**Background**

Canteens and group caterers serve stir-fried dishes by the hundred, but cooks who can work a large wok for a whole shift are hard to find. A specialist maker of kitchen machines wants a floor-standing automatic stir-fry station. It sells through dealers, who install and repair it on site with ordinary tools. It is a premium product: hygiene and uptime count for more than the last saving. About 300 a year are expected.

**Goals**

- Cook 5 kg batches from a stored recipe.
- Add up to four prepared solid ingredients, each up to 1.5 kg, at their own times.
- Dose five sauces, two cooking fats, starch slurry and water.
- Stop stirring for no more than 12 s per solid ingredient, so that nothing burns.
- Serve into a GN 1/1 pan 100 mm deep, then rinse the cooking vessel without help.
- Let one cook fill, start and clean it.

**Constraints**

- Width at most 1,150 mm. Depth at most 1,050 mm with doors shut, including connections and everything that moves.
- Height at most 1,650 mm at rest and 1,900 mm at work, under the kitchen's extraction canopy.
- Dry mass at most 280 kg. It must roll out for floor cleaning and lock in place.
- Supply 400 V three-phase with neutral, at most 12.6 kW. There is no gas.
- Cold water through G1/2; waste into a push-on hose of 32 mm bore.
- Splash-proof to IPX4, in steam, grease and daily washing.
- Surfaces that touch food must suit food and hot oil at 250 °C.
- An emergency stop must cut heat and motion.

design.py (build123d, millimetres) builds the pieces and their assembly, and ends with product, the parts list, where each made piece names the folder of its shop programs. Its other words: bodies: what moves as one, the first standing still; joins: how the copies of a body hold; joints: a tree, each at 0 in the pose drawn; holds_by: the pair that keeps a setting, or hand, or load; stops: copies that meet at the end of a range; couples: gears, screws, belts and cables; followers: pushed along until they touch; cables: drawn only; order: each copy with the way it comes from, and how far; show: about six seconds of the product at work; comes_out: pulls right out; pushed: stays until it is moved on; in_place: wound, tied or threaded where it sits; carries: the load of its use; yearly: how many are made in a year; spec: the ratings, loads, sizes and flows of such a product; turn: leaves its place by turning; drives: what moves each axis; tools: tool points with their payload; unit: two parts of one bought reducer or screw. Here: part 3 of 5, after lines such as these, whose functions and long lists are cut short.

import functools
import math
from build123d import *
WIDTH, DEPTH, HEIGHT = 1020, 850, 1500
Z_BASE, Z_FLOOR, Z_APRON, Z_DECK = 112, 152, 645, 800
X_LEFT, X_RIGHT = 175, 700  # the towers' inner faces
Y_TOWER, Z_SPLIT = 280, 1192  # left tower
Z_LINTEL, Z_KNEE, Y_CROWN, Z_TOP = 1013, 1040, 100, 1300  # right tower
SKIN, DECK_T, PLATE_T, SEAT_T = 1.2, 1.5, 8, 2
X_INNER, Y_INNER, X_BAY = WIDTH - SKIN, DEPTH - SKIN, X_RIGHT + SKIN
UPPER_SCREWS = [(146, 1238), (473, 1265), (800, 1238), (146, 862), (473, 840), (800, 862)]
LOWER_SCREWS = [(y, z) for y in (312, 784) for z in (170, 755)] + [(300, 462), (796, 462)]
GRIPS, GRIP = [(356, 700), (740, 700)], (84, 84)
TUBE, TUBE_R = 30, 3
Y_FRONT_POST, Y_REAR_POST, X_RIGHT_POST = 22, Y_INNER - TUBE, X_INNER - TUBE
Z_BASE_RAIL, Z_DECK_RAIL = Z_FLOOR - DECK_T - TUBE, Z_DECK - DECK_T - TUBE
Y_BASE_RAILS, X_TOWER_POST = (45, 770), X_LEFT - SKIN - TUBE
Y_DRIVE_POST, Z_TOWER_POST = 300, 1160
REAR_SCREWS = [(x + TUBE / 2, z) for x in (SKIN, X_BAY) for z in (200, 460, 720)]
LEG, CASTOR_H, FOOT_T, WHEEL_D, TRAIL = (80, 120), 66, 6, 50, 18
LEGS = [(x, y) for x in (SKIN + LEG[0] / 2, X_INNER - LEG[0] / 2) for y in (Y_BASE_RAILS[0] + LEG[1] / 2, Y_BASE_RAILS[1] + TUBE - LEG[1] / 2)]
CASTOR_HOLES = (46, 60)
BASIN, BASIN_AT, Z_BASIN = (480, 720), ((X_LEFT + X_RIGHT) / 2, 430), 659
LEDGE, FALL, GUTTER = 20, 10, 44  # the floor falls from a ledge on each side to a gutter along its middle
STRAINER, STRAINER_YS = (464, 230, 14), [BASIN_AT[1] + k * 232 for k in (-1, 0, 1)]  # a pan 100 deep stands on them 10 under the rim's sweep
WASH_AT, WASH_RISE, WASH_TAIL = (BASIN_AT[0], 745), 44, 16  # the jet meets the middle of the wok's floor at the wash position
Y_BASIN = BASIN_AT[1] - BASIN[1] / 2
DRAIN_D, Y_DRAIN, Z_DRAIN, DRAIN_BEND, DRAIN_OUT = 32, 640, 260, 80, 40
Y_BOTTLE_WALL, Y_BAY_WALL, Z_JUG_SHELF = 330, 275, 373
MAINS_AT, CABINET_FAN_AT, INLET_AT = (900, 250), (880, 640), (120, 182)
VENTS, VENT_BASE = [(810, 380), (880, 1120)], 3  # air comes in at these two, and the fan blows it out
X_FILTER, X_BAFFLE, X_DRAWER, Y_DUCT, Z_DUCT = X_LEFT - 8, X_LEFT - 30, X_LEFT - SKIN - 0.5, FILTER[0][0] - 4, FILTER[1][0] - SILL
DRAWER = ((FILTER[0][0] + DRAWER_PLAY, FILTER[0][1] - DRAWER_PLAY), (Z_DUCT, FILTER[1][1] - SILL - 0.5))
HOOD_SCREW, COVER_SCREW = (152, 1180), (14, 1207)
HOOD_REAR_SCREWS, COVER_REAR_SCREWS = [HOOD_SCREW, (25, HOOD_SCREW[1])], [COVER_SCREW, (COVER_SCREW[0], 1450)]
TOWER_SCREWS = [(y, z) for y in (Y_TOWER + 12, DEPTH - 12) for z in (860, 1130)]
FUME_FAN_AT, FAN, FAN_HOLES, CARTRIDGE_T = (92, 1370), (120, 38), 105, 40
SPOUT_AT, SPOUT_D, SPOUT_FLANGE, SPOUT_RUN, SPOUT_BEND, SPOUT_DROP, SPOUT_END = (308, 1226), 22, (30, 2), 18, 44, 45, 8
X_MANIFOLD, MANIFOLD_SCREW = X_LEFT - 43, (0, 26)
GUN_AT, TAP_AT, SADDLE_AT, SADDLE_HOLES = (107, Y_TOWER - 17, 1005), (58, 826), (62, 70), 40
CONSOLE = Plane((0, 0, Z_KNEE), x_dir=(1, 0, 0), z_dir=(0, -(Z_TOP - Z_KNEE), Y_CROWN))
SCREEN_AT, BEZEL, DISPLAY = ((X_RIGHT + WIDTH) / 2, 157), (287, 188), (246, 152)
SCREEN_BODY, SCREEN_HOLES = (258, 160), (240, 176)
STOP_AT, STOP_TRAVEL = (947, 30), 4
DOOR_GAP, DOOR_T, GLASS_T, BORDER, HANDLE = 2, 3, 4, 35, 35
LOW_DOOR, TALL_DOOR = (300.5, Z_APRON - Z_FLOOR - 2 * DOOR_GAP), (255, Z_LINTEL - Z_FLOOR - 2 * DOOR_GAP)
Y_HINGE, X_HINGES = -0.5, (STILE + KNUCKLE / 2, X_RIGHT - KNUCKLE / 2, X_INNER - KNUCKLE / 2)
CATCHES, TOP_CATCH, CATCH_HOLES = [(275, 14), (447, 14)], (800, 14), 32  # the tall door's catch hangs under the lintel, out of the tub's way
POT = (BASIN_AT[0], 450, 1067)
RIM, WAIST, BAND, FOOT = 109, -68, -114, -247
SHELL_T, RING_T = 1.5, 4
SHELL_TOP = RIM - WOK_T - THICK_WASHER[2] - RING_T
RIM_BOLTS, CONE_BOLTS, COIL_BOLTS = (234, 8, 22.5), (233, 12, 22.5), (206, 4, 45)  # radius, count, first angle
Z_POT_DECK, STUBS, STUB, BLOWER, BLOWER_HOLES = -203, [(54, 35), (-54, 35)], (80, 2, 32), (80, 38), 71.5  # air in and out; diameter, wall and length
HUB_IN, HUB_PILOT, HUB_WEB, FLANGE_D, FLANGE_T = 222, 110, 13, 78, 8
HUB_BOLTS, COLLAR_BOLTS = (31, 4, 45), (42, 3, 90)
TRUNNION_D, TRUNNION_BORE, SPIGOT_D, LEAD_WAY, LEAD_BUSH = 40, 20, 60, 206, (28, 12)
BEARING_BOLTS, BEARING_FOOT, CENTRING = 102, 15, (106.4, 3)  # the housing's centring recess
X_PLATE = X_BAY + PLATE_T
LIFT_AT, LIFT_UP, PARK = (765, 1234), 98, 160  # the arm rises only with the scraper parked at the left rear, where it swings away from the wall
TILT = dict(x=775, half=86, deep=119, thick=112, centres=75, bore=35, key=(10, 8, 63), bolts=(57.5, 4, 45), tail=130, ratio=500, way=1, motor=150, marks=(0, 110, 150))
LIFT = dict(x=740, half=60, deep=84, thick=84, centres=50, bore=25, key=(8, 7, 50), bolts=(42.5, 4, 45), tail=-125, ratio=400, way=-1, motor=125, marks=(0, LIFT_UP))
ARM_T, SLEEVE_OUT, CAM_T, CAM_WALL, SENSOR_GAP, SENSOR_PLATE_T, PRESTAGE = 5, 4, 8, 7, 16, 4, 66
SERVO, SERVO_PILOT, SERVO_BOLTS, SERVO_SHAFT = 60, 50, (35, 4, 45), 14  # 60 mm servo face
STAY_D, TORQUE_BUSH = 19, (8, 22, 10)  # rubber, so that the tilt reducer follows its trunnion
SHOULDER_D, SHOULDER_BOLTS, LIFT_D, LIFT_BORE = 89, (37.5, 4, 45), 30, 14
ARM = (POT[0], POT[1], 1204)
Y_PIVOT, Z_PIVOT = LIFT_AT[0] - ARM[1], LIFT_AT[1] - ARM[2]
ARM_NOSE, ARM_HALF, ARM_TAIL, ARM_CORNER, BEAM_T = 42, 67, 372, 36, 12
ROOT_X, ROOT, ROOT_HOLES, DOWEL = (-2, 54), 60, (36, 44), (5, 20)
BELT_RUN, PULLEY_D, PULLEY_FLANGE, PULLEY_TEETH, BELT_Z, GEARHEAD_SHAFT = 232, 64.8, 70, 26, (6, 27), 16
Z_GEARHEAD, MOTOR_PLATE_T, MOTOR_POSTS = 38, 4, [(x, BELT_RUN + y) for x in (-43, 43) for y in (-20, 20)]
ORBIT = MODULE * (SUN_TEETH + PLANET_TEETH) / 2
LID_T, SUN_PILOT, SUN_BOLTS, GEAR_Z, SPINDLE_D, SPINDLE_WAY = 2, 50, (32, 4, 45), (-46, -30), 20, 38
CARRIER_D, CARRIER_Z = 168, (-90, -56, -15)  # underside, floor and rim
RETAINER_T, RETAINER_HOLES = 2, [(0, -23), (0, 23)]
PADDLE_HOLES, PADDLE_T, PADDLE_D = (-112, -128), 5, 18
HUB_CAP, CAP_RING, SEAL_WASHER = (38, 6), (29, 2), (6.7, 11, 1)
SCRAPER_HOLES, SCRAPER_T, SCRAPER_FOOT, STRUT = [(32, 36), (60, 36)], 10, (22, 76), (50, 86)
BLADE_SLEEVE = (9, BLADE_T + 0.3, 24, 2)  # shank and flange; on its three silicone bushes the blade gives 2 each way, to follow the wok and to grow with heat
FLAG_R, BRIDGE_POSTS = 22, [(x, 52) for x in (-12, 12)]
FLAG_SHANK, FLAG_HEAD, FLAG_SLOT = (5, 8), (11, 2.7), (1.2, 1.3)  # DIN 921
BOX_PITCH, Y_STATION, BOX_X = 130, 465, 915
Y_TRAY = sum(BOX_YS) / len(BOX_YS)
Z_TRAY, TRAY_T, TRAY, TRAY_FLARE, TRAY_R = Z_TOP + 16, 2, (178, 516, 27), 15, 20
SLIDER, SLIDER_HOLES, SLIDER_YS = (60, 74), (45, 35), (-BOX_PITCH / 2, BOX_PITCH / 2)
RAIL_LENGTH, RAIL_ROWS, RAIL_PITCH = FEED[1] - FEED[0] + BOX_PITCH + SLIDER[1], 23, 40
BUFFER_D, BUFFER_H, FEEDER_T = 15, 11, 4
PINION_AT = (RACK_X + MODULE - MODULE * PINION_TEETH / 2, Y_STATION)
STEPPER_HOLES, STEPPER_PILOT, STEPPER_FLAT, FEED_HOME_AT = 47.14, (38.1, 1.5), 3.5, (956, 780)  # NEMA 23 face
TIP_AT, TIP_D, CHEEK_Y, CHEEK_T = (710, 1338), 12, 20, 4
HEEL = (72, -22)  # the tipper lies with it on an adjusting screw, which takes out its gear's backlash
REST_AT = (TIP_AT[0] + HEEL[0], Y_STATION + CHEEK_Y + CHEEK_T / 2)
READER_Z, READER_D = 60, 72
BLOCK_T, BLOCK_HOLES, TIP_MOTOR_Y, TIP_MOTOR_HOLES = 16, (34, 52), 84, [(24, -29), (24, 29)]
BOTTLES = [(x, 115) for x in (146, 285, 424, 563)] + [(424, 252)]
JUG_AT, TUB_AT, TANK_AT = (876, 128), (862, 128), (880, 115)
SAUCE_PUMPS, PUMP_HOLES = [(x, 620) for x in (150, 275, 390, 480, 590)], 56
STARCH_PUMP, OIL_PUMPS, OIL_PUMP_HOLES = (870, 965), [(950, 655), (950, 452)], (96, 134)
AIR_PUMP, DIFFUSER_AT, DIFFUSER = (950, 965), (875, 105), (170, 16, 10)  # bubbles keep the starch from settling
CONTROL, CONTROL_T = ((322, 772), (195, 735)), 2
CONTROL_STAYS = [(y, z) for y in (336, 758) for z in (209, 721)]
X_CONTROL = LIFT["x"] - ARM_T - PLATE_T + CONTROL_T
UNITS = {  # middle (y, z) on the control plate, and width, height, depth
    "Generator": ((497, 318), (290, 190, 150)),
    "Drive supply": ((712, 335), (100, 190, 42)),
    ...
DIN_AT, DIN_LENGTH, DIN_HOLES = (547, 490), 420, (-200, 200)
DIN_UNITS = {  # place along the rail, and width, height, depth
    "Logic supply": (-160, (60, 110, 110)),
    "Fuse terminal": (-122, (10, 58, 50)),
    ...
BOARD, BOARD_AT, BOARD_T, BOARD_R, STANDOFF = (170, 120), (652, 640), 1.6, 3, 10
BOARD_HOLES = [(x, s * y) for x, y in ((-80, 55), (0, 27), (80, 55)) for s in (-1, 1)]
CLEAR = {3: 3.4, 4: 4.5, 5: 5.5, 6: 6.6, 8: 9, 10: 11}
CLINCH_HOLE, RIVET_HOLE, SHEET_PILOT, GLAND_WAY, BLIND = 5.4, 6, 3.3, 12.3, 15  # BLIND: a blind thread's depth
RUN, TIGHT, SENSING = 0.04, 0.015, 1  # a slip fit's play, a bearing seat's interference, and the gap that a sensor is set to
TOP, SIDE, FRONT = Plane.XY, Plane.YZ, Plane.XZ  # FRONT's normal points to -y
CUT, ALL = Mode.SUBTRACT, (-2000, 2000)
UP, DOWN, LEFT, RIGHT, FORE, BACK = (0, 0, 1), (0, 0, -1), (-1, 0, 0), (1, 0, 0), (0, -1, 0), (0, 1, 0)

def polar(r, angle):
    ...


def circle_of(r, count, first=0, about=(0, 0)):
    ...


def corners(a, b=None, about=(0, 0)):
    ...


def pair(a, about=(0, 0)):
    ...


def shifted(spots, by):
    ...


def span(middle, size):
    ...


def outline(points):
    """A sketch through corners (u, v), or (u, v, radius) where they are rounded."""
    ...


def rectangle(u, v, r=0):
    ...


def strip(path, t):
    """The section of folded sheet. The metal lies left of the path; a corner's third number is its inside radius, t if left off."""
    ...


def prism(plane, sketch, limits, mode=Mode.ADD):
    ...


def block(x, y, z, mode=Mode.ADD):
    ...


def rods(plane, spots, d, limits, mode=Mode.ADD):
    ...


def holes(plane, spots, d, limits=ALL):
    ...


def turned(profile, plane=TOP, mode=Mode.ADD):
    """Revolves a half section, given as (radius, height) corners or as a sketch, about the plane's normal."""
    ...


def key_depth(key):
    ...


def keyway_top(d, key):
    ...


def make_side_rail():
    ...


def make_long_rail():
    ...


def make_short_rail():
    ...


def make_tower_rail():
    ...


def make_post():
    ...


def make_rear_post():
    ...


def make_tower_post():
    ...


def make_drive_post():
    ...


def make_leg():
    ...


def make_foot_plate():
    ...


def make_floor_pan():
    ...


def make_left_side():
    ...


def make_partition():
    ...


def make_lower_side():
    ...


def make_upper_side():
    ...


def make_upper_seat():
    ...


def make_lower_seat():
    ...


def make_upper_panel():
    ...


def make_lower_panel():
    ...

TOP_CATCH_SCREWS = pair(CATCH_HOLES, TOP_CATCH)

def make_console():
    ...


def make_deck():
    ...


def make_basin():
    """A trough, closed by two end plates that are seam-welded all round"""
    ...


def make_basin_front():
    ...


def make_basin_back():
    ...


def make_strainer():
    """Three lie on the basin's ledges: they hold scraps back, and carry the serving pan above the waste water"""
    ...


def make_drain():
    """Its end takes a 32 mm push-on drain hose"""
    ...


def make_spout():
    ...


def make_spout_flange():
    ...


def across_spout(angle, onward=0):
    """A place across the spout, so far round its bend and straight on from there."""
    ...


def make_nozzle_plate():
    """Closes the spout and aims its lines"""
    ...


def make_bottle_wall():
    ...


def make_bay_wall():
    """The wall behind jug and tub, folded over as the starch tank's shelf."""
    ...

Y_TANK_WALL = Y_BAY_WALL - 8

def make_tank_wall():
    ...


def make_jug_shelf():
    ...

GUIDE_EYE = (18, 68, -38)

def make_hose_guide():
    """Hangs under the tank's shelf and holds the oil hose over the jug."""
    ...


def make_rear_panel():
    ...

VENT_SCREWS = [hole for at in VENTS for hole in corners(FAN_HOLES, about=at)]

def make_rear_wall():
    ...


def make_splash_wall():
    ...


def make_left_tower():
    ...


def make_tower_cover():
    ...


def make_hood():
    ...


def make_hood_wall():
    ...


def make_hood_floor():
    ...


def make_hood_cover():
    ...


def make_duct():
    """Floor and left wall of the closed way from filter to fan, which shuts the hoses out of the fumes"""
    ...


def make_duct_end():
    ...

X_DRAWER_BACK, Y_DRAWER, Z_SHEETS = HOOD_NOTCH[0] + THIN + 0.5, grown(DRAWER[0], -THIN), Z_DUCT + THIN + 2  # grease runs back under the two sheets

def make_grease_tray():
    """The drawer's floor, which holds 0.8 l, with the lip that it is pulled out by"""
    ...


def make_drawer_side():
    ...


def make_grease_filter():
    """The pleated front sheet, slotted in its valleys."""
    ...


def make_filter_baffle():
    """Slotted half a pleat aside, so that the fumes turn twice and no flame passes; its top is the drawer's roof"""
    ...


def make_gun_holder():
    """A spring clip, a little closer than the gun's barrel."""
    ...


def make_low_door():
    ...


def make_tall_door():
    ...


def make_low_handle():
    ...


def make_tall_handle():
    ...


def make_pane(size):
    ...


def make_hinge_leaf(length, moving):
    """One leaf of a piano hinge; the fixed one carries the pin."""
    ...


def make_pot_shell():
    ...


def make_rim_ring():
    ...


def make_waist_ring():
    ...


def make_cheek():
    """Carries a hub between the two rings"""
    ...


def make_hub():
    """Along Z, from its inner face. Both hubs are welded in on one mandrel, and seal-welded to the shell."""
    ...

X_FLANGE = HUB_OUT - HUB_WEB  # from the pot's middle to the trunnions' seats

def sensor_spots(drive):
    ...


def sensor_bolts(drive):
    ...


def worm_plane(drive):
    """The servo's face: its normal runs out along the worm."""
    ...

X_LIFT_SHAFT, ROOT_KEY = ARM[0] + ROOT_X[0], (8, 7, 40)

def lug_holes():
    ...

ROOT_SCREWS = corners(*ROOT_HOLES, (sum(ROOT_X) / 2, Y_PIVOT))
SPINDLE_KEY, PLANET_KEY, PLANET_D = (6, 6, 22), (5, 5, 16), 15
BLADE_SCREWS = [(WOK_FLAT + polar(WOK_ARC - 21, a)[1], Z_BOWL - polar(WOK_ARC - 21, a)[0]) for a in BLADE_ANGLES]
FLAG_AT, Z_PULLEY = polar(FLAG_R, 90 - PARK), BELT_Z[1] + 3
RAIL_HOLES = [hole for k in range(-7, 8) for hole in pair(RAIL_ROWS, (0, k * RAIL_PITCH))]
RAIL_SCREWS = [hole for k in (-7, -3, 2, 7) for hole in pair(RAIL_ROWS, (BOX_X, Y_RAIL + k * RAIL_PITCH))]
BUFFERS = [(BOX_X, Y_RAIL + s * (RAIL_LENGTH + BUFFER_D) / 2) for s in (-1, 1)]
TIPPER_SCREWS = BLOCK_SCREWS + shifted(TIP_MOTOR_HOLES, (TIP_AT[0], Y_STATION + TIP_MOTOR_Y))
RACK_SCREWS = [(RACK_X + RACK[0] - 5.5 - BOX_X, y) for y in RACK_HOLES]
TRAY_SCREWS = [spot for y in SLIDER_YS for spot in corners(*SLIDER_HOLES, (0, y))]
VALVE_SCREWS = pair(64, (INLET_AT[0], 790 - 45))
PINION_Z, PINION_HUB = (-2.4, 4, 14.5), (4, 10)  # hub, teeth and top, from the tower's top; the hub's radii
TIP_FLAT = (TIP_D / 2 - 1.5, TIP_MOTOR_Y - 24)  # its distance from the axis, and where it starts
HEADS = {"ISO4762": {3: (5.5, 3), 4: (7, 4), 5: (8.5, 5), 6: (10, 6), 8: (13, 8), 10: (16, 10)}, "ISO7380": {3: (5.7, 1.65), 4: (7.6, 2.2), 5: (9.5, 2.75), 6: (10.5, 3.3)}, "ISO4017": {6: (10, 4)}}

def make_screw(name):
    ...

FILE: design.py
def make_flag_screw():
    """Its wide, flat head of plain steel is the park sensor's target"""
    (d, length), (across, high), (wide, deep) = FLAG_SHANK, FLAG_HEAD, FLAG_SLOT
    with BuildPart() as screw:
        turned([(0, -length), (d / 2 - 0.4, -length), (d / 2, 0.4 - length), (d / 2, 0), (across / 2, 0), (across / 2, high - 0.4), (across / 2 - 0.4, high), (0, high)])
        block(ALL, span(0, wide), (high - deep, high), CUT)
    return screw.part


def make_nut(d, flats, high):
    with BuildPart() as nut:
        prism(TOP, outline(circle_of(flats / math.sqrt(3), 6)), (0, high))
        holes(TOP, [(0, 0)], d)
    return nut.part


def make_round(profile):
    with BuildPart() as part:
        turned(profile)
    return part.part


def make_ring(bore, outside, width):
    return make_round([(bore / 2, 0), (outside / 2, 0), (outside / 2, width), (bore / 2, width)])


def make_o_ring(bore, cord):
    with BuildPart() as ring:
        Torus((bore + cord) / 2, cord / 2)
    return ring.part


def make_dowel():
    r, length = DOWEL[0] / 2, DOWEL[1]
    return make_round([(0, 0), (r - 0.5, 0), (r, 0.5), (r, length - 0.5), (r - 0.5, length), (0, length)])


def make_stud(d, length):
    return make_round([(0, 0), (d / 2, 0), (d / 2, length - d / 10), (0.4 * d, length), (0, length)])


def make_clinch_nut():
    return make_round([(2, -0.9), (CLINCH_HOLE / 2, -0.9), (CLINCH_HOLE / 2, 0), (3.95, 0), (3.95, 2), (2, 2)])


def make_rivet_nut():
    """M4 with a flush head, without the bulge that it gets behind the wall"""
    return make_round([(2.25, 0), (RIVET_HOLE / 2, 0), (RIVET_HOLE / 2, 10), (2, 10), (2, 4), (2.25, 4)])


def make_lip_seal(bore, outside, width):
    a, b = bore / 2, outside / 2
    return make_round([(a + 1, 0), (b, 0), (b, width), (b - 1.5, width), (b - 1.5, 1.5), (a + 2.2, 1.5), (a + 1.8, width - 1), (a, width - 1), (a, width - 2.5)])


def make_key(key):
    """From its underside, as it lies in a shaft along Z."""
    with BuildPart() as piece:
        prism(SIDE, rectangle(span(0, key[0]), span(0, key[2]), key[0] / 2), (0, key[1]))
    return piece.part


def make_flange_bearing():
    """UCF208: bore 40, holes of 16 on a 102 square. Its recess centres it, the M12 studs only clamp it, and the insert swivels to the other bearing."""
    with BuildPart() as housing:
        prism(TOP, rectangle(span(0, 130), span(0, 130), 14), (0, 11))
        rods(TOP, corners(BEARING_BOLTS), 27, (0, BEARING_FOOT))
        turned([(0, 0), (52, 0), (46, 36), (0, 36)])
        holes(TOP, [(0, 0)], 53.2)
        holes(TOP, [(0, 0)], 64.1, (17.9, 30.1))
        holes(TOP, [(0, 0)], CENTRING[0], (0, CENTRING[1] + 0.2))
        holes(TOP, corners(BEARING_BOLTS), 16)
    return housing.part


INSERT_SCREWS = [Plane((0, 0, 47), x_dir=UP, z_dir=(*polar(1, angle), 0)) for angle in (30, 150)]


def make_bearing_insert():
    bore = (TRUNNION_D + RUN) / 2
    with BuildPart() as insert:
        turned([(bore, 5), (26.5, 5), (26.5, 18), (32, 18), (32, 30), (26.5, 30), (26.5, 54), (bore, 54)])
        for plane in INSERT_SCREWS:
            holes(plane, [(0, 0)], 8, (0, 30))
    return insert.part


def make_torque_bush():
    """About its middle: rubber, bonded between two steel sleeves."""
    bore, r, half = TORQUE_BUSH[0] / 2 + 0.1, TORQUE_BUSH[1] / 2, TORQUE_BUSH[2] / 2
    return make_round([(bore, -half), (7, -half), (7, 1 - half), (r, 1 - half), (r, half - 1), (7, half - 1), (7, half), (bore, half)])


def make_castor():
    with BuildPart() as fork:
        prism(TOP, rectangle(span(0, 62), span(0, 76), 8), (CASTOR_H - 3, CASTOR_H))
        rods(TOP, [(0, 0)], 54, (CASTOR_H - 13, CASTOR_H - 3))
        for s in (-1, 1):
            prism(SIDE, outline([(-20, CASTOR_H - 12), (TRAIL - 8, 15, 6), (TRAIL + 10, 15, 6), (TRAIL + 4, CASTOR_H - 12)]), (s * 15, s * 17.5))
        prism(SIDE, outline([(TRAIL, 54), (44, 52), (62, 44), (63, 46), (45, 55), (TRAIL, 57)]), span(0, 22))
        rods(SIDE, [(TRAIL, WHEEL_D / 2)], 8, span(0, 38))
        holes(TOP, corners(*CASTOR_HOLES), CLEAR[6], (CASTOR_H - 4, CASTOR_H))
    return fork.part


def make_wheel():
    return make_round([(4.05, -14.8), (WHEEL_D / 2, -14.8, 5), (WHEEL_D / 2, 14.8, 5), (4.05, 14.8)])


def make_catch():
    with BuildPart() as catch:
        block(span(0, 22), (Y_HINGE + DOOR_T / 2 - CATCHES[0][1], 6), (0, 14))
        prism(TOP, rectangle(span(0, 44), span(0, 14), 3), (0, 2))
        holes(TOP, pair(CATCH_HOLES), CLEAR[4])
    return catch.part


def make_grip():
    """A flush pull, from the panel's back."""
    with BuildPart() as grip:
        prism(SIDE, rectangle(span(0, GRIP[0] + 5), span(0, GRIP[1] + 5), 3), (-1, 0))
        prism(SIDE, rectangle(span(0, GRIP[0] + 2), span(0, GRIP[1] + 2), 3), (-19, 0))
        prism(FRONT, outline([(1, -GRIP[1] / 2), (0, -GRIP[1] / 2), (-18, 14 - GRIP[1] / 2, 10), (-18, GRIP[1] / 2, 2), (1, GRIP[1] / 2)]), span(0, GRIP[0] - 1), CUT)
    return grip.part


def make_fan(size=FAN, fixings=FAN_HOLES, hole=4):
    side, deep = size
    with BuildPart() as fan:
        prism(TOP, rectangle(span(0, side), span(0, side), side / 20), (0, deep))
        holes(TOP, [(0, 0)], side - 5)
        rods(TOP, [(0, 0)], 44, (3, deep - 2))
        with Locations(*[Rot(0, 0, k * 72) * Pos(side / 4 + 9, 0, deep / 2) * Rot(35, 0, 0) for k in range(5)]):
            Box(side / 2 - 21, 0.28 * side, 1.5)
        holes(TOP, corners(fixings), hole)
    return fan.part


def make_vent_cover():
    """Its louvres slope toward +Y"""
    with BuildPart() as cover:
        prism(TOP, rectangle(span(0, FAN[0] + 4), span(0, FAN[0] + 4), 6), (0, VENT_BASE))
        block(span(0, 96), span(0, FAN[0]), (0, 14))
        block(span(0, 92), span(0, FAN[0] - 4), ALL, CUT)
        for y in range(-59, 50, 13):
            prism(SIDE, outline([(y, 1), (y + 1.5, 1), (y + 14.5, 14), (y + 13, 14)]), span(0, 94))
        holes(TOP, corners(FAN_HOLES), CLEAR[4])
    return cover.part


def make_cartridge():
    with BuildPart() as cartridge:
        prism(TOP, rectangle(span(0, FAN[0]), span(0, FAN[0]), 6), (0, CARTRIDGE_T))
        for limits in ((0, 3), (CARTRIDGE_T - 3, CARTRIDGE_T)):
            holes(TOP, [(0, 0)], FAN[0] - 8, limits)
        holes(TOP, corners(FAN_HOLES), CLEAR[4])
    return cartridge.part


def make_sensor():
    """Inductive, M8 x 1, from its face."""
    return make_round([(0, 0), (4, 0), (4, 27), (2.5, 30), (0, 30)])


def make_screen():
    with BuildPart() as screen:
        prism(TOP, rectangle(span(0, BEZEL[0]), span(0, BEZEL[1]), 13), (0, 5))
        prism(TOP, rectangle(span(0, SCREEN_BODY[0]), span(0, SCREEN_BODY[1]), 3), (-32, 0))
        block(span(0, DISPLAY[0]), span(0, DISPLAY[1]), (3, 5), CUT)
        block(span(0, DISPLAY[0] + 4), span(0, DISPLAY[1] + 4), (2.5, 4.4), CUT)
        holes(TOP, corners(*SCREEN_HOLES), 3, (0, 4.5))
    return screen.part


def make_display():
    with BuildPart() as display:
        block(span(0, DISPLAY[0] + 4), span(0, DISPLAY[1] + 4), (2.5, 4.4))
    return display.part


def make_stop_body():
    return make_round([(7.05, -18), (11, -18), (11, 0), (15, 0), (15, 6), (13, 8), (7.05, 8), (7.05, -6), (8.6, -6), (8.6, -10 - STOP_TRAVEL), (7.05, -10 - STOP_TRAVEL)])


def make_stop_button():
    return make_round([(0, -16), (7, -16), (7, -10), (8.5, -10), (8.5, -6), (7, -6), (7, 13), (17.5, 13), (17.5, 22, 5), (8, 25, 20), (0, 25)])


def make_stop_contacts():
    with BuildPart() as contacts:
        rods(TOP, [(0, 0)], 30, (-12, -SKIN))
        block(span(0, 30), span(0, 34), (-52, -12))
        holes(TOP, [(0, 0)], 22, (-22, 0))
    return contacts.part


def make_aerial():
    return make_round([(0, -10), (3, -10), (3, 0), (6, 0), (6, 4), (2.5, 4), (2.5, 33), (4.5, 35), (4.5, 42, 3), (0, 42)])


GUN_RISE, GUN_TURN, GUN_LENGTH = 42, -17, 118
GUN_GRIP = Plane((0, 0, 26), x_dir=RIGHT, z_dir=(0, *polar(1, 180 - GUN_RISE)))


def make_gun():
    with BuildPart() as gun:
        turned([(0, -67), (4, -67), (10, -46), (12, -45), (12, 0), (16, 0), (16, 6), (11, 9), (11, 40, 6), (0, 40)])
        turned([(0, -8), (10, -8, 3), (12, 20), (16, 40), (16, 92), (17.5, 93), (17.5, 102, 3), (9, 102), (9, GUN_LENGTH - 6), (6, GUN_LENGTH - 6), (6, GUN_LENGTH), (0, GUN_LENGTH)], GUN_GRIP)
        prism(SIDE, outline([(8, 30), (13, 50, 5), (-20, 98, 30), (-62, 140, 2), (-68, 134, 2), (-26, 92, 30), (0, 52, 4), (-2, 36)]), span(0, 19))
    return gun.part


def make_tap():
    """G1/2 bulkhead valve, along Z from the wall."""
    with BuildPart() as tap:
        turned([(0, -22), (10.5, -22), (10.5, 0), (17, 0), (17, 4), (12, 5), (12, 36), (9, 36), (9, 48), (0, 48)])
        rods(FRONT, [(0, 20)], 13, (-28, 0))
        block(span(0, 16), (28, 42), span(20, 14))
    return tap.part


def make_saddle():
    with BuildPart() as saddle:
        prism(FRONT, strip([(-27, 0), (-9, 0), (-9, 18, 8.99), (9, 18, 8.99), (9, 0), (27, 0)], 1.5), span(0, 14))
        holes(TOP, pair(SADDLE_HOLES), CLEAR[4])
    return saddle.part


def make_manifold():
    """Steps nine hoses down to the spout's lines, each through its own check valve; a set screw holds it on the spout."""
    with BuildPart() as manifold:
        rods(TOP, [(0, 0)], 42, (0, 34))
        holes(TOP, [(0, 0)], SPOUT_D + RUN, (18, 34))
        holes(SIDE, [MANIFOLD_SCREW], 5, (0, 21))
    return manifold.part


VALVE_COILS = [(0, -50), (0, -88)]


def make_water_valve():
    """From the floor under its G1/2 inlet, at the back: a coil for dosing, one for washing, and an open branch for the gun."""
    axis = INLET_AT[1] - Z_FLOOR
    with BuildPart() as valve:
        prism(TOP, rectangle(span(0, 80), (-110, -70), 5), (0, 2))
        block(span(0, 36), (-108, -30), (0, axis + 16))
        rods(FRONT, [(0, axis)], 28, (0, 30))
        rods(TOP, VALVE_COILS, 32, (axis, axis + 52))
        holes(FRONT, [(0, axis)], 21, (0, 20))
        holes(TOP, pair(64, (0, -90)), CLEAR[4])
    return valve.part


def make_wash_nozzle():
    """G1/2 bulkhead fan jet, along Z from the basin's inside; its jet rises toward +X."""
    with BuildPart() as nozzle:
        turned([(0, -WASH_TAIL), (10.5, -WASH_TAIL), (10.5, 0), (17, 0), (17, 3), (11, 4), (8, 10, 3), (0, 10)])
        holes(Plane(Pos(0, 0, 3) * Rot(0, WASH_RISE, 0)), [(0, 0)], 3, (0, 15))
    return nozzle.part


def make_inlet():
    """G1/2 tap extension, 30 long, bore 13, from its shoulder; the supply hose screws into it."""
    with BuildPart() as inlet:
        turned([(6.5, -15.5), (10.5, -15.5), (10.5, 0), (13, 0), (13, 30), (10.5, 30), (10.5, 14), (6.5, 14)])
    return inlet.part


def make_grommet(hole):
    """From the top of its sheet; the tapered lip goes through first"""
    r = hole / 2
    return make_round([(r - 2, -4), (r - 0.5, -4), (r + 0.8, -DECK_T), (r, -DECK_T), (r, 0), (r + 2, 0), (r + 2, 1.5, 1), (r - 2, 1.5)])


def make_gland():
    """M25 x 1.5."""
    with BuildPart() as gland:
        turned([(7.5, -10), (12.5, -10), (12.5, 0), (15.5, 0), (15.5, 26, 7), (7.5, 26)])
        prism(TOP, Face(outline(circle_of(19, 6)).outer_wire(), [Wire.make_circle(10)]), (0, 5))
    return gland.part


def make_small_gland():
    """M12 x 1.5, with its seal shut on the cable"""
    with BuildPart() as gland:
        turned([(3.25, -8), (6, -8), (6, 5.5), (8.4, 5.5), (8.4, 16), (6, 22), (3.25, 22)])
        prism(TOP, Face(outline(circle_of(15 / math.sqrt(3), 6)).outer_wire(), [Wire.make_circle(5)]), (0, 3.5))
    return gland.part


def make_air_pump():
    """A diaphragm pump, with its head toward +Z and one barb on it."""
    with BuildPart() as pump:
        prism(TOP, rectangle(span(0, 68), span(0, 46), 8), (0, 7))
        prism(TOP, rectangle(span(0, 38), span(0, 38), 5), (7, 28))
        rods(TOP, [(0, 0)], 7, (28, 38))
        rods(TOP, [(0, 0)], 36, (-50, 0))
        holes(TOP, pair(PUMP_HOLES), 4)
    return pump.part


def make_diffuser():
    with BuildPart() as bar:
        prism(TOP, rectangle(span(0, DIFFUSER[0]), span(0, DIFFUSER[1]), 6), (0, DIFFUSER[2]))
        rods(TOP, [(AIR_PUMP[0] - DIFFUSER_AT[0], 0)], 7, (0, DIFFUSER[2] + 12))
    return bar.part


def make_pump():
    """Peristaltic, with its head toward +Z and two hose barbs on it."""
    with BuildPart() as pump:
        prism(TOP, rectangle(span(0, 68), span(0, 46), 8), (0, 7))
        rods(TOP, [(0, 0)], 48, (7, 30))
        rods(TOP, [(0, -14), (0, 14)], 7, (30, 38))
        rods(TOP, [(0, 0)], 37, (-62, 0))
        holes(TOP, pair(PUMP_HOLES), 4)
    return pump.part


def make_oil_pump():
    with BuildPart() as pump:
        prism(TOP, rectangle(span(0, 110), span(0, 148), 8), (0, 7))
        turned([(0, 7), (54, 7), (54, 36, 8), (0, 36)])
        rods(SIDE, [(-20, 20), (20, 20)], 7, (-64, -40))
        rods(TOP, [(0, 0)], 57, (-74, 0))
        holes(TOP, corners(*OIL_PUMP_HOLES), 4)
    return pump.part


def make_bottle(r, waist, shoulder, neck, high, neck_r):
    """A blown bottle, with a band at its foot and under its shoulder, and a sunk waist between them."""
    middle = [(r - 4, waist[0]), (r - 6, waist[0] + 3), (r - 6, waist[1] - 3), (r - 4, waist[1])]
    side = [(0, 0), (r, 0, 6), (r, 34), (r - 4, 40), *middle, (r - 4, shoulder - 40), (r, shoulder - 34), (r, shoulder), (neck_r, neck), (neck_r, high)]
    with BuildPart() as bottle:
        turned(strip(side, 0.8))
    return bottle.part


def make_foot_valve():
    return make_round([(0, 0), (6, 0), (6, 22), (10, 22), (10, 42), (4, 44), (4, 56), (0, 56)])


def make_container(size, r, wall):
    """An open gastronorm pan."""
    with BuildPart() as container:
        section = lambda z, inset: Pos(0, 0, z) * rectangle(*(span(0, a - 2 * inset) for a in size[:2]), r)
        loft([section(0, 16), section(size[2], 6)], ruled=True)
        prism(TOP, section(0, 0), (size[2] - 2, size[2]))
        loft([section(wall, 16 + wall), section(size[2], 6 + wall)], ruled=True, mode=CUT)
    return container.part


TUB, TANK = (176, 176, 180), (232, 162, 138)


def make_tub_lid():
    with BuildPart() as lid:
        prism(TOP, rectangle(span(0, TUB[0]), span(0, TUB[1]), 22), (0, 1.5))
        loft([Pos(0, 0, z) * rectangle(span(0, a), span(0, a), 18) for z, a in ((1.5, 140), (9, 120))], ruled=True)
        loft([Pos(0, 0, z) * rectangle(span(0, a), span(0, a), 18) for z, a in ((0, 140), (8, 118))], ruled=True, mode=CUT)
        prism(TOP, rectangle(span(0, 150), span(0, 150), 20) - rectangle(span(0, 147), span(0, 147), 18.5), (-4, 0))
        block((-TUB[0], -58), (56, TUB[1]), ALL, CUT)
    return lid.part


def make_rail():
    """MGW15 miniature guide."""
    with BuildPart() as rail:
        prism(FRONT, outline([(s * x, z) for s, way in ((1, 1), (-1, -1)) for x, z in [(21, 0), (21, 5), (19.5, 6.2), (21, 7.5), (21, 9.5)][::way]]), span(0, RAIL_LENGTH))
        holes(TOP, RAIL_HOLES, CLEAR[4])
        holes(TOP, RAIL_HOLES, 8, (5, 10))
    return rail.part


def make_slider():
    with BuildPart() as slider:
        block(span(0, SLIDER[0]), span(0, SLIDER[1]), (3.4, Z_TRAY - Z_TOP))
        prism(FRONT, outline([(s * x, z) for s, way in ((1, 1), (-1, -1)) for x, z in [(21.05, 0), (21.05, 5.05), (19.6, 6.2), (21.05, 7.45), (21.05, 9.55)][::way]]), ALL, CUT)
        holes(TOP, corners(*SLIDER_HOLES), 4, (10.5, 16))
    return slider.part


def make_stepper():
    """NEMA 23, from its face down, with its encoder."""
    with BuildPart() as stepper:
        prism(TOP, rectangle(span(0, 57), span(0, 57), 4), (-56, 0))
        rods(TOP, [(0, 0)], 48, (-74, -56))
        rods(TOP, [(0, 0)], STEPPER_PILOT[0], (0, STEPPER_PILOT[1]))
        holes(TOP, corners(STEPPER_HOLES), 4, (-8, 0))
        holes(TOP, [(0, 0)], 8.1, (-10, 2))
        holes(TOP, [(0, 0)], 26, (-45.2, -9.8))
    return stepper.part


def make_stepper_rotor():
    with BuildPart() as rotor:
        turned([(0, -45), (12.5, -45), (12.5, -10), (4, -10), (4, 20), (0, 20)])
        block((STEPPER_FLAT, 5), span(0, 8), (3, 20), CUT)
    return rotor.part


def make_tip_motor():
    """Worm gearmotor on a foot, about its hollow output."""
    foot = Z_TOP - TIP_AT[1]
    with BuildPart() as motor:
        prism(FRONT, rectangle((-22, 40), (-24, 24), 8), span(0, 44))
        block((8, 40), span(0, 44), (foot, 0))
        prism(TOP, rectangle((12, 36), span(0, 72), 4), (foot, foot + 12))
        rods(SIDE, [(0, -3)], 38, (30, 94))
        holes(FRONT, [(0, 0)], 20.1)
        holes(FRONT, [(0, 0)], 36.1, span(0, 14.2))
        holes(TOP, TIP_MOTOR_HOLES, CLEAR[4])
    return motor.part


def make_tip_output():
    with BuildPart() as wheel:
        rods(FRONT, [(0, 0)], 20, span(0, 45))
        rods(FRONT, [(0, 0)], 36, span(0, 14))
        holes(FRONT, [(0, 0)], TIP_D)
        block((TIP_FLAT[0] + 0.02, 7), span(0, 45), span(0, 9))
    return wheel.part


def make_reader():
    with BuildPart() as reader:
        turned([(0, 0), (READER_D / 2, 0), (READER_D / 2, 15, 4), (0, 15)])
        holes(TOP, pair(28), 4, (0, 8))
    return reader.part


def ear_holes(size):
    return [(u, s * (size[1] / 2 + 7)) for s in (-1, 1) for u in ((0,) if size[0] < 150 else (20 - size[0] / 2, size[0] / 2 - 20))]


def make_unit(size):
    """A cased supply or driver, from the control plate: two ears, cooling slots and a raised front."""
    with BuildPart() as unit:
        block(span(0, size[0]), span(0, size[1]), (0, size[2] - 10))
        block(span(0, size[0]), span(0, size[1] + 28), (0, 2))
        block(span(0, size[0] - 12), span(0, size[1] - 16), (0, size[2]))
        with Locations(*[(s * size[0] / 2, 0, z) for s in (-1, 1) for z in range(12, size[2] - 16, 12)]):
            Box(6, size[1] - 20, 4, mode=CUT)
        holes(TOP, ear_holes(size), CLEAR[4])
    return unit.part


def make_din_rail():
    """35 x 7.5 top hat."""
    with BuildPart() as rail:
        prism(SIDE, strip([(-17.5, 6.5), (-13.5, 6.5, 0), (-13.5, 0, 0.5), (13.5, 0, 0.5), (13.5, 6.5, 0), (17.5, 6.5)], 1), span(0, DIN_LENGTH))
        holes(TOP, [(u, 0) for u in DIN_HOLES], CLEAR[4])
    return rail.part


def make_din_unit(size):
    """A device with two sprung barbs under the rail's lips."""
    with BuildPart() as unit:
        block(span(0, size[0]), span(0, size[1]), (4, size[2] - 16))
        block(span(0, size[0]), span(0, 45), (4, size[2]))
        block(ALL, span(0, 35), (6.5, 7.5), CUT)
        block(ALL, span(0, 33.8), (0, 6.5), CUT)
        for s in (-1, 1):
            block(ALL, (s * 16.5, s * 17.5), (7, 22), CUT)
            block(ALL, (s * 18.7, s * 20), (0, 22), CUT)
    return unit.part


def control_holes():
    return [spot for at, size in UNITS.values() for spot in shifted(ear_holes(size), at)] + [(DIN_AT[0] + u, DIN_AT[1]) for u in DIN_HOLES]


EARTH_AT, PANEL_EARTHS, POT_EARTH = (745, 545), [(740, 560), (740, 900)], (-58, -55)


def make_control_plate():
    with BuildPart() as plate:
        prism(SIDE, rectangle(*CONTROL, 6), (-CONTROL_T, 0))
        holes(SIDE, CONTROL_STAYS, CLEAR[8])
        holes(SIDE, control_holes(), CLINCH_HOLE)
        holes(SIDE, [EARTH_AT], 6)
        holes(SIDE, shifted(BOARD_HOLES, BOARD_AT), 4.2)
    return plate.part


def make_board():
    """The controller, bare"""
    with BuildPart() as board:
        prism(TOP, rectangle(span(0, BOARD[0]), span(0, BOARD[1]), BOARD_R), (0, BOARD_T))
        holes(TOP, BOARD_HOLES, 3.2)
    return board.part


LOADS = [f"Pump {k}" for k in range(1, 9)] + ["Valve", "Wash valve", "Fume fan", "Blower"]
INPUTS = ["Cook", "Serve", "Wash", "Arm down", "Arm up", "Stir park", "Feed home"]
PLUGS = {  # the middle of each connector on the board
    **{name: (-66 + 12 * k, 52) for k, name in enumerate(LOADS)},
    **{name: (-62 + 15 * k, -52) for k, name in enumerate(INPUTS)},
    "Probe": (44, -52), "Air pump": (57, -52), "Cabinet fan": (68, -52), "Logic in": (-77, -8), "Load in": (-77, 16), "Tipper": (77, 16), "Screen": (77, -2), "Bus": (77, -19), "Reader": (77, -36),
}


# ================================================================ where things stand
def facing(point, way, x_dir=None):
    """A place whose Z points that way."""
    return Plane(point, x_dir=x_dir or (RIGHT if way[0] == 0 else BACK), z_dir=way).location


def on_side(x, spots, way=RIGHT):
    return [facing((x, y, z), way) for y, z in spots]


def on_front(y, spots, way=FORE):
    return [facing((x, y, z), way) for x, z in spots]


def on_top(z, spots, way=UP):
    return [facing((x, y, z), way) for x, y in spots]


def within(place, places):
    return [place * p for p in places]


def copies(piece, places):
    return [place * piece for place in places]


def key_place(d, key, z):
    return Pos(d / 2 - key_depth(key), 0, z)


def along_y(x, y, z):
    return facing((x, y, z + TUBE), BACK)


def along_x(x, y, z):
    return facing((x, y, z), RIGHT)


IN_POT, IN_ARM, IN_TIPPER = Pos(*POT), Pos(*ARM), Pos(TIP_AT[0], Y_STATION, TIP_AT[1])
IN_PLANET = IN_ARM * Pos(-ORBIT, 0, 0)
IN_GEARHEAD = IN_ARM * Pos(0, BELT_RUN, 0)
IN_TRAY, IN_CONSOLE = Pos(BOX_X, Y_TRAY, Z_TRAY), CONSOLE.location
IN_TILT, IN_LIFT = facing((TILT["x"], *POT[1:]), RIGHT, UP), facing((LIFT["x"], *LIFT_AT), RIGHT, UP)
DRIVES = ((IN_TILT, TILT), (IN_LIFT, LIFT))
SERVOS = [place * worm_plane(drive).location for place, drive in DRIVES]
HUBS = [facing((POT[0] + s * HUB_IN, *POT[1:]), (s, 0, 0), UP) for s in (-1, 1)]
COLLARS = [facing((X_LEFT, *POT[1:]), RIGHT), facing((X_RIGHT, *POT[1:]), LEFT, FORE)]

FLANGE_BEARINGS = [facing((X_LEFT - SKIN - PLATE_T, *POT[1:]), LEFT), facing((X_PLATE, *POT[1:]), RIGHT)]
BEARING_STUDS = [p for bearing in FLANGE_BEARINGS for p in within(bearing, on_top(0, corners(BEARING_BOLTS)))]
IN_LIFT_SHAFT = facing((X_LIFT_SHAFT, *LIFT_AT), RIGHT, UP)
DOORS = [Pos(x, Y_HINGE, Z_FLOOR + DOOR_GAP + size[1] / 2) * Rot(0, turn, 0) for x, size, turn in zip(X_HINGES, (LOW_DOOR, LOW_DOOR, TALL_DOOR), (0, 180, 180))]
IN_GUN, IN_SPOUT = Pos(*GUN_AT) * Rot(0, 0, GUN_TURN), Pos(X_LEFT, *SPOUT_AT)
IN_SCREEN, IN_STOP = IN_CONSOLE * Pos(*SCREEN_AT, 0), IN_CONSOLE * Pos(*STOP_AT, 0)
IN_BLOWER, FANS = IN_POT * Pos(*STUBS[0], Z_POT_DECK + SKIN), on_front(Y_INNER, [FUME_FAN_AT, CABINET_FAN_AT])
PUMPS = on_front(Y_BOTTLE_WALL, SAUCE_PUMPS) + on_front(Y_TANK_WALL, [STARCH_PUMP, AIR_PUMP])
Z_UNDER_TOP, Y_VALVE, Z_TANK_FLOOR = Z_TOP - SKIN - FEEDER_T, VALVE_SCREWS[0][1] + 90, Z_DECK_RAIL + TUBE + SKIN + 2
IN_TORQUE_BUSH, IN_HUB_CAP = IN_TILT * Pos(TILT["tail"], 0, -ARM_T / 2), IN_ARM * facing((0, 0, CARRIER_Z[0]), DOWN)
BLADE_SLEEVES = within(IN_ARM, on_front(0, BLADE_SCREWS, BACK))
SENSORS = [place * Pos(*spot, drive["thick"] + SLEEVE_OUT + CAM_T + SENSING) for place, drive in DRIVES for spot in sensor_spots(drive)]
SENSORS += [IN_ARM * Pos(0, FLAG_R, Z_PULLEY + FLAG_HEAD[1] + SENSING), facing((*FEED_HOME_AT, Z_TRAY - SENSING), DOWN)]
SENSOR_NUTS = [place * Pos(*spot, drive["thick"] + SENSOR_GAP + SENSOR_PLATE_T) for place, drive in DRIVES for spot in sensor_spots(drive)]
SENSOR_NUTS += [IN_ARM * Pos(0, FLAG_R, Z_GEARHEAD), facing((*FEED_HOME_AT, Z_UNDER_TOP), DOWN)]
FOOT_VALVES = [(*at, Z_FLOOR + 0.8) for at in BOTTLES] + [(*JUG_AT, Z_JUG_SHELF + 0.8), (*TUB_AT, Z_FLOOR + 0.8), (STARCH_PUMP[0], 130, Z_TANK_FLOOR)]
CLINCH_NUTS = (on_side(2 * SKIN, TOWER_SCREWS) + on_front(Y_TOWER + 2 * SKIN, [HOOD_SCREW, COVER_SCREW], BACK) + on_front(DEPTH - 2 * SKIN, HOOD_REAR_SCREWS + COVER_REAR_SCREWS)  # 1 to 10
               + on_side(X_INNER - SEAT_T, UPPER_SCREWS + LOWER_SCREWS, LEFT) + on_front(Y_INNER, VENT_SCREWS) + on_side(X_CONTROL - CONTROL_T, control_holes(), LEFT)  # 11 to 22, 30 and 46
               + within(IN_BLOWER, on_top(-SKIN, corners(BLOWER_HOLES), DOWN)))  # 47 to 50
EARTH_STUDS = on_side(X_INNER, PANEL_EARTHS, LEFT) + [IN_POT * facing((-HUB_IN, *POT_EARTH), RIGHT)]


def on_control(at, out=0):
    return facing((X_CONTROL + out, *at), RIGHT)


def unit(name):
    return on_control(UNITS[name][0]) * make_unit(UNITS[name][1])


def din_unit(name):
    return on_control((DIN_AT[0] + DIN_UNITS[name][0], DIN_AT[1])) * make_din_unit(DIN_UNITS[name][1])


SCREWS = {  # each kind's standard and places
    "Castor screw": ("ISO7380 M6x10", [p for at in LEGS for p in on_top(CASTOR_H - 3, corners(*CASTOR_HOLES, at), DOWN)]),
    "Panel screw": ("ISO7380 M4x6", on_side(WIDTH, UPPER_SCREWS + LOWER_SCREWS) + on_side(0, TOWER_SCREWS, LEFT)),
    "Rear screw": ("ISO7380 M4x12", on_front(DEPTH, REAR_SCREWS, BACK)),
    "Hood screw": ("ISO7380 M4x6", on_front(Y_TOWER, [HOOD_SCREW, COVER_SCREW]) + on_front(DEPTH, HOOD_REAR_SCREWS + COVER_REAR_SCREWS, BACK)),
    "Sheet screw": ("TAPPING 4.2x9.5", on_top(Z_FLOOR + 2, [spot for at in CATCHES for spot in pair(CATCH_HOLES, at)] + VALVE_SCREWS) + on_top(Z_DECK + 1.5, pair(SADDLE_HOLES, SADDLE_AT))
                    + on_top(Z_LINTEL - 2, TOP_CATCH_SCREWS, DOWN)),
    "Fan screw": ("ISO7380 M4x10", within(FANS[0], on_top(-SKIN, corners(FAN_HOLES), DOWN))),
    "Blower screw": ("ISO4762 M4x45", within(IN_BLOWER, on_top(BLOWER[1], corners(BLOWER_HOLES)))),
    "Fan cover screw": ("ISO7380 M4x12", on_front(DEPTH + VENT_BASE, corners(FAN_HOLES, about=CABINET_FAN_AT), BACK)),
    "Vent screw": ("ISO7380 M4x8", on_front(DEPTH + VENT_BASE, VENT_SCREWS, BACK)),
    "Cartridge screw": ("ISO4762 M4x50", within(FANS[0], on_top(FAN[1] + CARTRIDGE_T, corners(FAN_HOLES)))),
    "Manifold screw": ("ISO4026 M5x10", [facing((X_MANIFOLD + MANIFOLD_SCREW[1], SPOUT_AT[0] + SPOUT_D / 2 + 10, SPOUT_AT[1]), BACK)]),
    "Collar screw": ("ISO10642 M4x16", [p for bearing, way in zip(FLANGE_BEARINGS, (LEFT, RIGHT)) for p in on_side(bearing.position.X, circle_of(*COLLAR_BOLTS, POT[1:]), way)]),
    "Insert screw": ("ISO4026 M8x8", [bearing * plane.offset(TRUNNION_D / 2 + 8).location for bearing in FLANGE_BEARINGS for plane in INSERT_SCREWS]),
    "Trunnion screw": ("ISO4762 M8x20", [p for hub in HUBS for p in within(hub, on_top(X_FLANGE - HUB_IN - FLANGE_T, circle_of(*HUB_BOLTS), DOWN))]),
    "Wok screw": ("ISO7380 M4x10", within(IN_POT, on_top(RIM, circle_of(*RIM_BOLTS)))),
    "Cone screw": ("ISO7380 M4x6", within(IN_POT, on_top(WAIST - RING_T - SKIN, circle_of(*CONE_BOLTS), DOWN))),
    "Coil screw": ("ISO4762 M4x10", within(IN_POT, on_top(WAIST - RING_T - 4, circle_of(*COIL_BOLTS), DOWN))),
    "Reducer screw": ("ISO4762 M8x16", [p for place, drive in DRIVES for p in within(place, on_top(-ARM_T, circle_of(*drive["bolts"]), DOWN))]),
    "Stay screw": ("ISO4762 M8x16", [IN_LIFT * Pos(LIFT["tail"], 0, 0)]),
    "Bush screw": ("ISO4762 M8x20", [IN_TORQUE_BUSH * Pos(0, 0, TORQUE_BUSH[2] / 2)]),
    "Plate screw": ("ISO4762 M8x12", on_side(X_CONTROL, CONTROL_STAYS)),
    "Servo screw": ("ISO4762 M5x16", [p for servo in SERVOS for p in within(servo, on_top(7, circle_of(*SERVO_BOLTS)))]),
    "Sensor plate screw": ("ISO4762 M8x30", [p for place, drive in DRIVES for p in within(place, on_top(drive["thick"] + SENSOR_GAP + SENSOR_PLATE_T, sensor_bolts(drive)))]),
    "Cam screw": ("ISO4026 M4x6", [place * facing((-drive["bore"] / 2 + RUN / 2 - 6, 0, drive["thick"] + SLEEVE_OUT + CAM_T / 2), LEFT) for place, drive in DRIVES]),
    "Shoulder screw": ("ISO4762 M6x20", on_side(X_PLATE, circle_of(*SHOULDER_BOLTS, LIFT_AT))),
    "Root screw": ("ISO7380 M6x25", within(IN_ARM, on_top(-BEAM_T, ROOT_SCREWS, DOWN))),
    "Key screw": ("ISO4026 M6x10", [IN_ARM * Pos(sum(ROOT_X) / 2, Y_PIVOT, Z_PIVOT + keyway_top(LIFT_D, ROOT_KEY) - 0.3 + 10)]),
    "Cover screw": ("ISO7380 M4x20", within(IN_ARM, on_top(-BEAM_T, lug_holes(), DOWN))),
    "Sun screw": ("ISO10642 M5x25", within(IN_ARM, on_top(0, circle_of(*SUN_BOLTS)))),
    "Gearhead screw": ("ISO10642 M5x12", within(IN_GEARHEAD, on_top(Z_GEARHEAD - MOTOR_PLATE_T, circle_of(*SERVO_BOLTS), DOWN))),
    "Motor plate screw": ("ISO4762 M5x50", within(IN_ARM, on_top(Z_GEARHEAD, MOTOR_POSTS))),
    "Bridge screw": ("ISO4762 M5x45", within(IN_ARM, on_top(Z_GEARHEAD, BRIDGE_POSTS))),
    "End screw": ("ISO7380 M6x12", [IN_ARM * Pos(0, 0, Z_PULLEY + 3), IN_PLANET * Pos(0, 0, GEAR_Z[1] + 3)]),
    "Cap screw": ("ISO7380 M6x16", [IN_HUB_CAP * Pos(0, 0, HUB_CAP[1] + SEAL_WASHER[2])]),
    "Retainer screw": ("ISO7380 M4x10", within(IN_PLANET, on_top(CARRIER_Z[1] + RETAINER_T, RETAINER_HOLES))),
    "Pulley screw": ("ISO4026 M4x12", [IN_GEARHEAD * facing((keyway_top(GEARHEAD_SHAFT, PLANET_KEY) - 0.3 + 12, 0, sum(BELT_Z) / 2), RIGHT)]),
    "Paddle screw": ("ISO7380 M5x12", within(IN_PLANET, on_side(1.5 * PADDLE_T, [(0, z) for z in PADDLE_HOLES]))),
    "Blade screw": ("ISO7380 M5x16", [sleeve * Pos(0, 0, BLADE_SLEEVE[1] + BLADE_SLEEVE[3]) for sleeve in BLADE_SLEEVES]),
    "Scraper screw": ("ISO4762 M8x25", within(IN_ARM, on_top(CARRIER_Z[0] - SCRAPER_T, SCRAPER_HOLES, DOWN))),
    "Rail screw": ("ISO4762 M4x12", on_top(Z_TOP + 5, RAIL_SCREWS)),
    "Buffer screw": ("ISO4762 M4x20", on_top(Z_TOP + BUFFER_H, BUFFERS)),
    "Stepper screw": ("ISO7380 M4x12", on_top(Z_TOP, corners(STEPPER_HOLES, about=PINION_AT))),
    "Pinion screw": ("ISO4026 M3x6", [facing((PINION_AT[0] + STEPPER_FLAT + 6, PINION_AT[1], Z_TOP + sum(PINION_Z[:2]) / 2), RIGHT)]),
    "Tray screw": ("ISO7380 M4x6", within(IN_TRAY, on_top(TRAY_T, TRAY_SCREWS))),
    "Rack screw": ("ISO7380 M4x10", within(IN_TRAY, on_top(TRAY_T, RACK_SCREWS))),
    "Tipper screw": ("ISO4762 M4x20", on_top(Z_TOP + 12, TIPPER_SCREWS)),
    "Rest screw": ("ISO4017 M6x20", [Pos(*REST_AT, TIP_AT[1] + HEEL[1] - HEADS["ISO4017"][6][1])]),
    "Reader screw": ("ISO7380 M4x10", within(IN_TIPPER, on_side(12 - CHEEK_T, pair(28, (0, READER_Z)), LEFT))),
    "Pump screw": ("ISO7380 M4x8", [p for pump in PUMPS for p in within(pump, on_top(-SKIN, pair(PUMP_HOLES), DOWN))]
                   + on_front(Y_BAY_WALL + SKIN, [spot for at in OIL_PUMPS for spot in corners(*OIL_PUMP_HOLES, at)], BACK)),
    "Unit screw": ("ISO7380 M4x8", on_side(X_CONTROL + 2, control_holes()[:-2]) + on_side(X_CONTROL + 1, control_holes()[-2:])),
    "Board screw": ("ISO7380 M3x6", on_side(X_CONTROL - CONTROL_T + STANDOFF + BOARD_T, shifted(BOARD_HOLES, BOARD_AT))),
    "Screen screw": ("ISO7380 M3x5", within(IN_SCREEN, on_top(-SKIN, corners(*SCREEN_HOLES), DOWN))),
}


def screws(name):
    return copies(make_screw(SCREWS[name][0]), SCREWS[name][1])


if __name__ == "__main__":
    assembly = Compound(children=[
        # frame and cabinet
        make_floor_pan(),  # Floor pan-1
        *copies(make_side_rail(), [along_y(x, Y_FRONT_POST, Z_BASE_RAIL) for x in (SKIN, X_RIGHT, X_RIGHT_POST)] + [along_y(x, Y_FRONT_POST, Z_DECK_RAIL) for x in (SKIN, X_BAY, X_RIGHT_POST)]),  # Side rail
        *copies(make_long_rail(), [along_x(SKIN + TUBE, y, Z_BASE_RAIL) for y in Y_BASE_RAILS] + [along_x(SKIN + TUBE, y, Z_DECK_RAIL) for y in (Y_FRONT_POST, Y_REAR_POST)]),  # Long rail
        *copies(make_short_rail(), [along_x(X_RIGHT + TUBE, y, Z_BASE_RAIL) for y in Y_BASE_RAILS]),  # Short rail
        along_y(X_TOWER_POST, Y_FRONT_POST + TUBE, Z_DECK_RAIL) * make_tower_rail(),  # Tower rail-1
        *copies(make_post(), on_top(Z_FLOOR, [(x, Y_FRONT_POST) for x in (SKIN, X_BAY, X_RIGHT_POST)] + [(X_RIGHT_POST, Y_REAR_POST)])),  # Post
        *copies(make_rear_post(), on_top(Z_FLOOR, [(x, Y_REAR_POST) for x in (SKIN, X_BAY)])),  # Rear post
        *copies(make_tower_post(), on_top(Z_DECK, [(X_TOWER_POST, y) for y in (POT[1] - 85 - TUBE, POT[1] + 85)])),  # Tower post
        *copies(make_drive_post(), on_top(Z_DECK_RAIL + TUBE, [(X_BAY, Y_DRIVE_POST), (X_BAY, Y_REAR_POST), (X_RIGHT_POST, Y_REAR_POST)])),  # Drive post
        *copies(make_leg(), on_top(CASTOR_H + FOOT_T, shifted(LEGS, (-LEG[0] / 2, -LEG[1] / 2)))),  # Leg
        *copies(make_foot_plate(), on_top(CASTOR_H, LEGS)),  # Foot plate
        *copies(make_castor(), on_top(0, LEGS)),  # Castor
        *copies(make_wheel(), [facing((x, y + TRAIL, WHEEL_D / 2), RIGHT) for x, y in LEGS]),  # Wheel
        make_left_side(),  # Left side-1
        Pos(X_RIGHT, 0, 0) * make_partition(),  # Partition-1
        Pos(X_INNER, 0, 0) * make_lower_side(),  # Lower side-1
        Pos(X_INNER, 0, 0) * make_upper_side(),  # Upper side-1
        Pos(X_INNER, 0, 0) * make_lower_seat(),  # Lower seat-1
        Pos(X_INNER, 0, 0) * make_upper_seat(),  # Upper seat-1
        Pos(X_INNER, 0, 0) * make_lower_panel(),  # Lower panel-1
        Pos(X_INNER, 0, 0) * make_upper_panel(),  # Upper panel-1
        *copies(make_grip(), [Pos(X_INNER, y, z) for y, z in GRIPS]),  # Grip
        make_console(),  # Console-1
        make_deck(),  # Deck-1
        Pos(*BASIN_AT, Z_BASIN) * make_basin(),  # Basin-1
        Pos(BASIN_AT[0], Y_BASIN, Z_BASIN) * make_basin_front(),  # Basin front-1
        Pos(BASIN_AT[0], Y_BASIN + BASIN[1] - DECK_T, Z_BASIN) * make_basin_back(),  # Basin back-1
        *copies(make_strainer(), [Pos(BASIN_AT[0], y, Z_BASIN + FALL + DECK_T) for y in STRAINER_YS]),  # Strainer
        facing((WASH_AT[0], Y_BASIN + DECK_T, WASH_AT[1]), BACK, UP) * make_wash_nozzle(),  # Wash nozzle-1
        Pos(BASIN_AT[0], Y_DRAIN, Z_BASIN) * make_drain(),  # Drain-1
        Pos(0, Y_BOTTLE_WALL, 0) * make_bottle_wall(),  # Bottle wall-1
        make_bay_wall(),  # Bay wall-1
        make_tank_wall(),  # Tank wall-1
        Pos(0, 0, Z_JUG_SHELF) * make_jug_shelf(),  # Jug shelf-1
        Pos(JUG_AT[0] - GUIDE_EYE[0], JUG_AT[1] - GUIDE_EYE[1], Z_DECK_RAIL + TUBE) * make_hose_guide(),  # Hose guide-1
        Pos(0, Y_INNER, 0) * make_rear_panel(),  # Rear panel-1
        Pos(0, Y_INNER, 0) * make_rear_wall(),  # Rear wall-1
        Pos(0, Y_INNER, 0) * make_splash_wall(),  # Splash wall-1
        # left tower
        make_left_tower(),  # Left tower-1
        make_tower_cover(),  # Tower cover-1
        make_hood(),  # Hood-1
        Pos(X_LEFT, 0, 0) * make_hood_wall(),  # Hood wall-1
        make_hood_floor(),  # Hood floor-1
        make_hood_cover(),  # Hood cover-1
        *copies(make_clinch_nut(), CLINCH_NUTS),  # Clinch nut
        *copies(make_rivet_nut(), on_front(Y_INNER, REAR_SCREWS)),  # Rivet nut
        make_duct(),  # Duct-1
        Pos(0, Y_DUCT, 0) * make_duct_end(),  # Duct end-1
        make_grease_tray(),  # Grease tray-1
        *copies(make_drawer_side(), [Pos(0, y, 0) for y in (DRAWER[0][0], Y_DRAWER[1])]),  # Drawer side
        Pos(X_FILTER, 0, 0) * make_grease_filter(),  # Grease filter-1
        make_filter_baffle(),  # Filter baffle-1
        FANS[0] * make_fan(),  # Fume fan-1
        FANS[1] * make_fan(),  # Fan-1
        FANS[0] * Pos(0, 0, FAN[1]) * make_cartridge(),  # Cartridge-1
        IN_SPOUT * make_spout(),  # Spout-1
        facing((X_LEFT, *SPOUT_AT), RIGHT) * make_spout_flange(),  # Spout flange-1
        IN_SPOUT * across_spout(SPOUT_DROP, SPOUT_END) * make_nozzle_plate(),  # Nozzle plate-1
        facing((X_MANIFOLD, *SPOUT_AT), RIGHT) * make_manifold(),  # Manifold-1
        Pos(*GUN_AT) * make_gun_holder(),  # Gun holder-1
        IN_GUN * make_gun(),  # Spray gun-1
        *copies(make_tap(), on_front(Y_TOWER, [TAP_AT])),  # Tap
        *copies(make_nut(21, 27, 6), on_front(Y_TOWER + SKIN, [TAP_AT], BACK) + on_front(Y_BASIN, [WASH_AT])),  # Tap nut
        Pos(*SADDLE_AT, Z_DECK) * make_saddle(),  # Hose saddle-1
        # doors
        *copies(make_low_door(), DOORS[:2]),  # Low door
        DOORS[2] * make_tall_door(),  # Tall door-1
        *copies(make_pane(LOW_DOOR), DOORS[:2]),  # Low pane
        DOORS[2] * make_pane(TALL_DOOR),  # Tall pane-1
        *copies(make_low_handle(), [door * Pos(LOW_DOOR[0], DOOR_T / 2 - 2, 0) for door in DOORS[:2]]),  # Low handle
        DOORS[2] * Pos(TALL_DOOR[0], DOOR_T / 2 - 2, 0) * make_tall_handle(),  # Tall handle-1
        *copies(make_hinge_leaf(LOW_DOOR[1], 0), DOORS[:2]),  # Low hinge
        *copies(make_hinge_leaf(LOW_DOOR[1], 1), DOORS[:2]),  # Low leaf
        DOORS[2] * make_hinge_leaf(TALL_DOOR[1], 0),  # Tall hinge-1
        DOORS[2] * make_hinge_leaf(TALL_DOOR[1], 1),  # Tall leaf-1
        *copies(make_catch(), on_top(Z_FLOOR, CATCHES) + [Pos(*TOP_CATCH, Z_LINTEL) * Rot(0, 180, 0)]),  # Catch
        # the pot
        IN_POT * make_pot_shell(),  # Pot shell-1
        IN_POT * Pos(0, 0, SHELL_TOP) * make_rim_ring(),  # Rim ring-1
        IN_POT * Pos(0, 0, WAIST) * make_waist_ring(),  # Waist ring-1
        *copies(make_cheek(), [IN_POT * Rot(0, 0, turn) * Pos(HUB_IN, 0, 0) for turn in (180, 0)]),  # Cheek
        *copies(make_hub(), HUBS),  # Hub
